**Hand-over note: covered three-way sample dish**

I visited a supplier to dental workshops, watch repairers and small laboratories. Their customers keep small steel parts or specimens in three groups, dry or in a shallow bath. Loose pots get mixed up. They want one round, clear dish of the Petri kind, divided in three, with a loose lid.

**What it must do**
- Hold one large group in at least 7 ml of liquid and two small groups in at least 3.5 ml each. The baths must stay apart when the dish is carried up to 5 degrees off level.
- Show its contents from above with the lid on.
- Keep dust out and slow drying. It need not seal.
- Open and close with one gloved hand, with no lining up. The closed dish is picked up by its bottom part.
- Let the lid lie upside down on the bench without rocking.
- Stack three high, closed and filled.
- Not cling to a wet bench, and not soon look worn underneath.

**Limits**
- Closed, it goes into square tray cells 78 mm wide and 25 mm high.
- Empty, with lid: 100 g at most.

**Cleaning and surroundings**
- Water, ethanol, bleach and warm detergent. Sharp steel tools touch the inside.
- Washed by hand with a soft brush, which must reach every corner.
- Rinse water may be 30 K warmer or colder than the dish.
- Sterilised in dry air at 160 °C. The oven is loaded cold and changes by 4 K a minute at most. They don't use steam.

**Business**
- 50,000 sets a year.
- Middle price: it should feel lasting, but workshops buy it by the dozen.
- It doesn't have to fit any other laboratory ware.

---

## What the baths and the oven ask for

Two demands set most of the design, and a third turns out small:

- **Tilt.** At 5 degrees a liquid surface rises by 0.087 mm for each millimetre from its middle, so the dividers need spare height above the baths.
- **Heat.** The material must stay clear and stiff at 160 °C, and bear a 30 K rinse.
- **Weight.** Two filled sets may stand on a third. At about 1.0 N each they put 2 N on the lowest lid, so handling and heat matter more than static load.

## One half and two quarters

| Choice | Option | What decides |
|---|---|---|
| Division | **T: one half, two quarters** | 7 ml stands 6.5 mm deep, 3.5 ml stands 7.0 mm deep |
| | Y: three equal parts | 7 ml stands 9.8 mm deep, almost at the crest of a 10 mm rib |
| Divider | **One with the dish** | No joint to leak or trap dirt |
| | Loose insert | Baths creep underneath; one more piece to wash |
| Lid | **Slip-over skirt** | Stays on when knocked sideways |
| | Flat disc | Nothing stops it sliding off |
| Diameter | **69 mm over the lid** | 86 g |
| | The full 78 mm | About 106 g with the same walls and heights: too heavy |

The dish is 60 mm across and 19 mm high. Its ribs stand 10 mm above the floor.

The worst spot for tilt is where the long rib meets the wall, about 29 mm from the middle of the large bath's surface. There the liquid rises 29 × 0.087 = 2.5 mm. Added to the 6.5 mm depth, that makes 9.0 mm, so 1 mm of rib is left for the parts' own volume and an unsteady hand. In the quarters the rise is about 1.6 mm, to 8.6 mm.

The crests end 4.5 mm below the rim. The lid therefore rests on the rim alone, and a rib pressed slightly high cannot make it rock.

## A lid that needs no aiming

The lid's flat ceiling rests on the dish's rim, and its skirt hangs 11 mm down the wall. Weight alone holds it, so there is no catch to line up or wear. Both rims are fully round and lead the skirt over the wall.

Closed height is 19 + 3 = 22 mm. The skirt ends 8 mm above the bench, which leaves a band of dish wall for the fingertips, its lowest 2 mm rounded off by the heel. A skirt reaching the bench would hide that grip, and the hand would lift only the lid.

The bore is 62.3 mm beside the ceiling and widens to 63 mm at the mouth. Against the 60 mm dish that gives 2.3 mm of play on the diameter at the seat. From centre, the lid slips about 0.8 mm before its inside corner radius meets the rim.

Pressed glass varies by 1 to 2%. If both pieces are 1% off in opposite directions, 1.1 mm remains on the diameter between bore and wall, but the lid slips only about 0.2 mm from centre before its corner radius meets the rim. At 2% the play is all gone. The sizes must therefore be held to 1%, or the pieces gauged.

The lid can also lean beside the open dish at about 18 degrees, with one point of its rim on the bench and two on the dish's rim. It then covers the dish's edge, so for work it is better laid aside.

## Standing, stacking and wet benches

A flat underside would cling to a wet bench. A recess 1 mm deep leaves a foot ring with a flat about 1.6 mm wide, from 51.7 to 54.9 mm in diameter. That is about a ninth of the contact area of a flat disc of the same outside diameter.

Inside the recess, 256 low domes break up the look of scuffs. They are 0.3 mm high, so they stay 0.7 mm clear of the bench. The bench's own wear falls on the plain foot ring, which they do not cover. The wetted floor stays smooth for the brush. The price is that the floor is poor for viewing with light from below; the brief asks for a view from above.

The lid's top has a panel sunk 0.5 mm. Upturned, the lid stands on its shoulder ring and not on a centre that might bulge. The panel's flat is about 57 mm across, so the 55 mm foot of the next dish stands inside it. The shallow slope round it discourages sliding but does not lock the stack.

## Which clear material survives the oven

Polystyrene and polycarbonate soften below 160 °C, and steel tools scratch them. Glass remains.

Borosilicate expands about a third as much as soda-lime and would suit steam or harsher rinsing, but it costs more. I check whether soda-lime is enough, allowing 30 MPa for used, lightly scratched glass:

- **Rinse.** A fully restrained surface sees 70,000 × 9×10⁻⁶ × 30 / 0.78 = 24 MPa.
- **Oven.** If heat entered only through the foot, the rim 19 mm above would lag by 0.067 × 19² / (2 × 0.5) = 24 K, which gives 19 MPa by the same sum. In moving air the other faces warm too and the lag is smaller.

Soda-lime passes both sums, the rinse with little to spare. Neither sum counts the stress rise at the rib roots or deeper tool scratches. It gets no steam rating.

## Pressing both pieces

| Piece | Material | Process | What the process asks of the shape |
|---|---|---|---|
| Dish | Clear soda-lime glass | Pressed in a mould, annealed, rim polished | Walls lean out 2 degrees, rib flanks 5 degrees; no undercut; rounded roots |
| Lid | Clear soda-lime glass | Pressed mouth up, annealed, rim polished | Bore widens to the mouth; 3 mm shoulder radius; even top |

At 50,000 sets a year the cost of two moulds is spread over many pieces. Pressing forms ribs, foot and domes in one stroke. Cutting dishes from glass tube would leave the floor and ribs to be joined on.

The plunger forms the compartments, a ring forms the rim, and a valve in the mould's bottom forms the recess and domes. Excess glass goes into floor thickness, so it makes no fin at the rim.

The dish has a 2.2 mm wall and a 3.5 mm floor over the recess. Its ribs average 2.9 mm thick. The lid has a 3 mm skirt and a 2.5 mm panel. These sections are close enough to cool together, but the rib junctions, in the middle and at the wall, are heavier lumps and get a check in polarised light after annealing.

Wetted inside corners have radii of 1 to 1.5 mm, for the brush and for the glass.

## Putting a set together

Nothing is bought in.

1. Inspect, wash and dry both pieces.
2. Stand the dish on its foot.
3. Lower the lid and turn it once, to find any that bind or rock.
4. Pack with paper between the glass faces.

## Check against the brief

| Target | Verdict |
|---|---|
| 7 ml and twice 3.5 ml, apart at 5 degrees | Met for the liquid alone, held still: it reaches 9.0 mm at most, crests at 10 mm. The parts' volume and sloshing to be tested |
| Contents seen from above, lid on | Met for dry parts: clear lid with a smooth top. Mist over a bath to be tested |
| Dust out, slower drying | To be tested; glass on glass does not seal |
| One gloved hand, no lining up | To be tested with gloves: the lid lifts with 0.39 N, seats at any angle, and the skirt clears the rim up to 1.5 mm off centre. Further out the round rims lead it in, from 4 mm at the very most, less with friction |
| Closed dish picked up by its bottom | Doubtful: a gloved fingertip is thicker than the 8 mm band, which lies under a skirt that overhangs it by about 5 mm. The skirt must be shortened, then tried with gloves |
| Upturned lid does not rock | Met in shape; ring flatness to be checked on pressed lids |
| Three high, filled | Met for fit: 55 mm foot in a 57 mm panel. Knocks to be tested |
| Does not cling to a wet bench | To be tested |
| Does not soon look worn underneath | To be tested, above all on the foot ring |
| 78 mm cell, 25 mm high | Met: 69 × 22 mm |
| 100 g at most | Met: 34.2 cm³ × 2.5 g/cm³ = 86 g |
| Water, ethanol, bleach, detergent, steel tools | Met by the glass for the liquids. Hard steel can scratch it, and scratches lower its strength: see the rinse |
| Brush reaches every corner | To be tested; wetted inside radii are 1 mm or more |
| 30 K rinse | To be tested on tool-scratched dishes: 24 MPa against 30, rib roots not counted |
| Dry air at 160 °C, 4 K a minute | To be tested: 19 MPa against 30 |
| 50,000 a year | To be tested on the press line; both shapes suit pressing |
| Middle price | Not costed: prices for moulds, pressing and polishing are needed before release |

The weak spots are the play lost at 2% scatter, the narrow finger band and the thin margin in a rinse. If dishes crack in the rinse test, the glass must change to borosilicate. Filled to 2 mm below the crests, the large bath also spills over at about 4 degrees, so users need to be told the fill.

design.py (build123d, millimetres) builds the pieces and their assembly, and ends with product, the parts list, where each made piece names the folder of its shop programs. Its other words: bodies: what moves as one, the first standing still; joints: a tree, each at 0 in the pose drawn; after: joints that move first; loose: taken away before the rest moves; stops: copies that meet at the end of a range; order: each copy with the way it comes from, and how far; show: about six seconds of the product at work; yearly: how many are made in a year; spec: the ratings, loads, sizes and flows of such a product; turn: leaves its place by turning.

FILE: design.py
"""Pressed glass dish with three compartments, and its slip-over lid leaning on the rim."""
from math import radians, sin, tan

from build123d import *


DRAFT = 2  # both walls lean out toward the mouth
RAMP_W = 1.2  # slope into the foot's recess and the lid's panel
RAMP_R = 1

DISH_D = 60
DISH_H = 19
DISH_WALL = 2.2
FLOOR_Z = 4.5
HEEL_R = 2
CORNER_R = 1.5
FOOT_BORE = 51
FOOT_H = 1  # depth of the recess inside the foot ring

RIB_H = 10
RIB_ROOT = 3.8
RIB_DRAFT = 5
CREST_R = 1
BLEND_R = 1

DOT_D = 1.5  # with its blend
DOT_H = 0.3  # raised on the underside, within the foot's recess
DOT_PITCH = 2.25
DOT_ROWS = 18
DOT_FIELD_D = 41
DOT_ANGLE = -28  # of the rows to the long rib

LID_D = 69
LID_H = 14
LID_WALL = 3
LID_TOP = 3  # from shoulder to ceiling
SHOULDER_R = 3
PANEL_D = 60
PANEL_DEPTH = 0.5  # upturned, the lid stands on its shoulder without rocking

DISH_TURN = -37
LEAN = 18  # the parked lid lies on the bench and on the dish's rim
LID_ASIDE = 51
LIFT = 20  # by hand; the lid comes right off, with no upper stop
AWAY = -8  # carried so far past its parked place, the lid is clear of the dish

LID_WEIGHT = 0.39  # N
DISH_WEIGHT = 0.45  # N
BATH_WEIGHT = 0.17  # N, water to 2 below the crests


def cup_section(d, h, wall, floor, heel_r, recess_d, recess):
    """Half section of a pressed cup, mouth up: recessed bottom, drafted wall, round rim."""
    bead = Vector(d / 2 - wall / 2, h - wall / 2)
    across = Vector(wall / 2, 0).rotate(Axis.Z, -DRAFT)
    rise = Vector(tan(radians(DRAFT)), 1)
    outer, inner = bead + across, bead - across
    heel, corner = outer - rise * outer.Y, inner - rise * (inner.Y - floor)
    step = [(recess_d / 2 - RAMP_W, recess), (recess_d / 2, 0)]
    with BuildSketch() as section:
        with BuildLine():
            Polyline(inner, corner, (0, floor), (0, recess), *step, heel, outer)
            ThreePointArc(outer, (bead.X, h), inner)
        make_face()
        for point, radius in zip((heel, corner, *step), (heel_r, CORNER_R, RAMP_R, RAMP_R)):
            fillet(section.vertices().sort_by_distance(point)[0], radius)
    return section.sketch


def divider():
    """T-shaped rib with drafted flanks and a round crest; its ends lie inside the wall."""
    with BuildPart() as ribs:
        with BuildSketch(Plane.YZ) as section:
            with Locations((0, FLOOR_Z)):
                Trapezoid(RIB_ROOT, RIB_H, 90 - RIB_DRAFT, align=(Align.CENTER, Align.MIN))
        extrude(amount=DISH_D / 2, both=True)
        extrude(Plane.XZ * section.sketch_local, amount=-DISH_D / 2)
        fillet([edge for edge in ribs.edges() if edge.is_interior], CORNER_R)
        crest = ribs.faces().sort_by(Axis.Z)[-1].edges()
        ends = crest.filter_by(GeomType.LINE).sort_by(SortBy.LENGTH)[:3]
        fillet(crest - ends, CREST_R)
        Cylinder((DISH_D - DISH_WALL) / 2, 2 * DISH_H, mode=Mode.INTERSECT)
    return ribs.part


def dot():
    """A low dome that hangs from z = 0 and runs out into that face without a crease."""
    tip, root = (0, -DOT_H), (DOT_D / 2, 0)
    with BuildPart() as dome:
        with BuildSketch(Plane.XZ):
            with BuildLine():
                Bezier(tip, (DOT_D / 4, -DOT_H), (DOT_D / 4, 0), root)
                Polyline(root, (0, 0), tip)
            make_face()
        revolve()
    return dome.part


def dot_places():
    """One square grid in a round field; it runs on beneath the ribs."""
    grid = GridLocations(DOT_PITCH, DOT_PITCH, DOT_ROWS, DOT_ROWS)
    places = [spot.position.rotate(Axis.Z, DOT_ANGLE) for spot in grid]
    return [(p.X, p.Y, FOOT_H) for p in places if p.length < DOT_FIELD_D / 2]


def make_dish():
    with BuildPart() as dish:
        with BuildSketch(Plane.XZ.rotated((0, 0, -90))):
            add(cup_section(DISH_D, DISH_H, DISH_WALL, FLOOR_Z, HEEL_R, FOOT_BORE, FOOT_H))
        revolve()

        # One half and two quarters; the ribs blend into floor and wall.
        add(divider())
        fillet(dish.edges(Select.NEW), BLEND_R)

        # The stipple is underneath, clear of the bench, and hides scuffs; the wetted floor is smooth.
        with Locations(dot_places()):
            add(dot())
    return dish.part


def make_lid():
    """Mouth up, as it is pressed."""
    with BuildPart() as lid:
        with BuildSketch(Plane.XZ):
            add(cup_section(LID_D, LID_H, LID_WALL, LID_TOP, SHOULDER_R, PANEL_D, PANEL_DEPTH))
        revolve()
    return lid.part


# The parked lid: the lowest point of its rim is on the bench.
BEAD_R = LID_WALL / 2
MOUTH_Z = BEAD_R + (LID_D / 2 - BEAD_R) * sin(radians(LEAN))
PARKED = Location((-LID_ASIDE, 0, MOUTH_Z), (0, 180 - LEAN, 0)) * Pos(0, 0, BEAD_R - LID_H)

# The hand carries the lid on an arc that leaves it level and centred over the dish.
CLOSED = Vector(0, 0, DISH_H + LID_TOP)
HALF_CHORD = (CLOSED - PARKED.position) / 2
ARC_CENTRE = CLOSED - HALF_CHORD + HALF_CHORD.rotate(Axis.Y, 90) / tan(radians(LEAN / 2))

if __name__ == "__main__":
    assembly = Compound(children=[
        Location((0, 0, 0), DISH_TURN) * make_dish(),  # Dish-1
        PARKED * make_lid(),  # Lid-1
    ])


def lid_act(name, joint, curve):
    """The lid is pinched halfway up its skirt, and moved against its weight alone."""
    skirt = PARKED * Pos(0, -LID_D / 2, LID_H / 2)
    return {"act": name, "joint": joint, "from": curve[0][0], "to": curve[-1][0], "grip": "Lid-1",
            "at": list(skirt.position), "hold": "Dish-1", "curve": curve, "source": "worked"}


def dish_act(name, free_h, curve):
    """The dish is pinched across its diameter, halfway up the wall that is free."""
    return {"act": name, "grip": "Dish-1", "at": [0, -DISH_D / 2, free_h / 2], "curve": curve, "source": "worked"}


def lifting(weight):
    return [[0, weight], [LIFT, weight]]


product = {
    "name": "Divided glass Petri dish with lid",
    "yearly": 50000,
    "pieces": {
        "Dish": {"folder": "dish", "material": "soda-lime glass", "finish": "clear"},
        "Lid": {"folder": "lid", "material": "soda-lime glass", "finish": "clear"},
    },
    "bodies": {"dish": ["Dish-1"], "lid": ["Lid-1"]},
    "joints": [
        {"name": "lid", "type": "turn-slide", "on": "dish", "moves": "lid", "loose": True,
         "at": list(ARC_CENTRE), "axis": [0, 0, 1], "about": [0, 1, 0],
         "range": {"slide": [0, LIFT], "turn": [AWAY, LEAN]},
         "after": {"lid.slide": LIFT, "lid.turn": LEAN}},  # lifted before it is carried, centred before it closes
    ],
    "stops": [{"joint": "lid.slide", "at": 0, "between": ["Lid-1", "Dish-1"]}],  # ceiling on rim
    "order": [{"put": ["Dish-1"]}, {"put": ["Lid-1"], "from": [0, 0, 1], "travel": LIFT}],
    "show": [
        {"move": {"lid.slide": LIFT}, "seconds": 0.8},
        {"move": {"lid.turn": LEAN}, "seconds": 1},
        {"move": {"lid.slide": 0}, "seconds": 1},
        {"move": {"lid.slide": 0}, "seconds": 0.8},
        {"move": {"lid.slide": LIFT}, "seconds": 0.8},
        {"move": {"lid.turn": 0}, "seconds": 1},
        {"move": {"lid.slide": 0}, "seconds": 0.8},
    ],
    "spec": {
        "grams": 86,
        "mates": [],
        "wetted": ["Dish-1", "Lid-1"],
        "meets": ["water", "ethanol", "bleach"],
        "range_c": [0, 180],
        "thermal_shock_k": 40,
        "acts": [
            lid_act("bring the lid over the dish", "lid.turn", [[0, 0.05], [LEAN, -0.08]]),
            lid_act("lower the lid onto the dish", "lid.slide", lifting(-LID_WEIGHT)[::-1]),
            dish_act("lift the closed dish", CLOSED.Z - LID_H, lifting(DISH_WEIGHT + BATH_WEIGHT + LID_WEIGHT)),
            lid_act("lift the lid off", "lid.slide", lifting(LID_WEIGHT)),
            lid_act("take the lid clear of the dish", "lid.turn", [[LEAN, 0.08], [AWAY, -0.1]]),
            # The other hand keeps the lid away while the open dish is handled.
            dish_act("lift the open dish", DISH_H, lifting(DISH_WEIGHT + BATH_WEIGHT)),
            # N mm about the gripped diameter, tipping toward +x; the bath runs ahead and helps at first.
            dish_act("pour out", DISH_H, [[0, -0.1], [15, -0.8], [45, 0.4], [90, 1.4]]),
        ],
    },
}
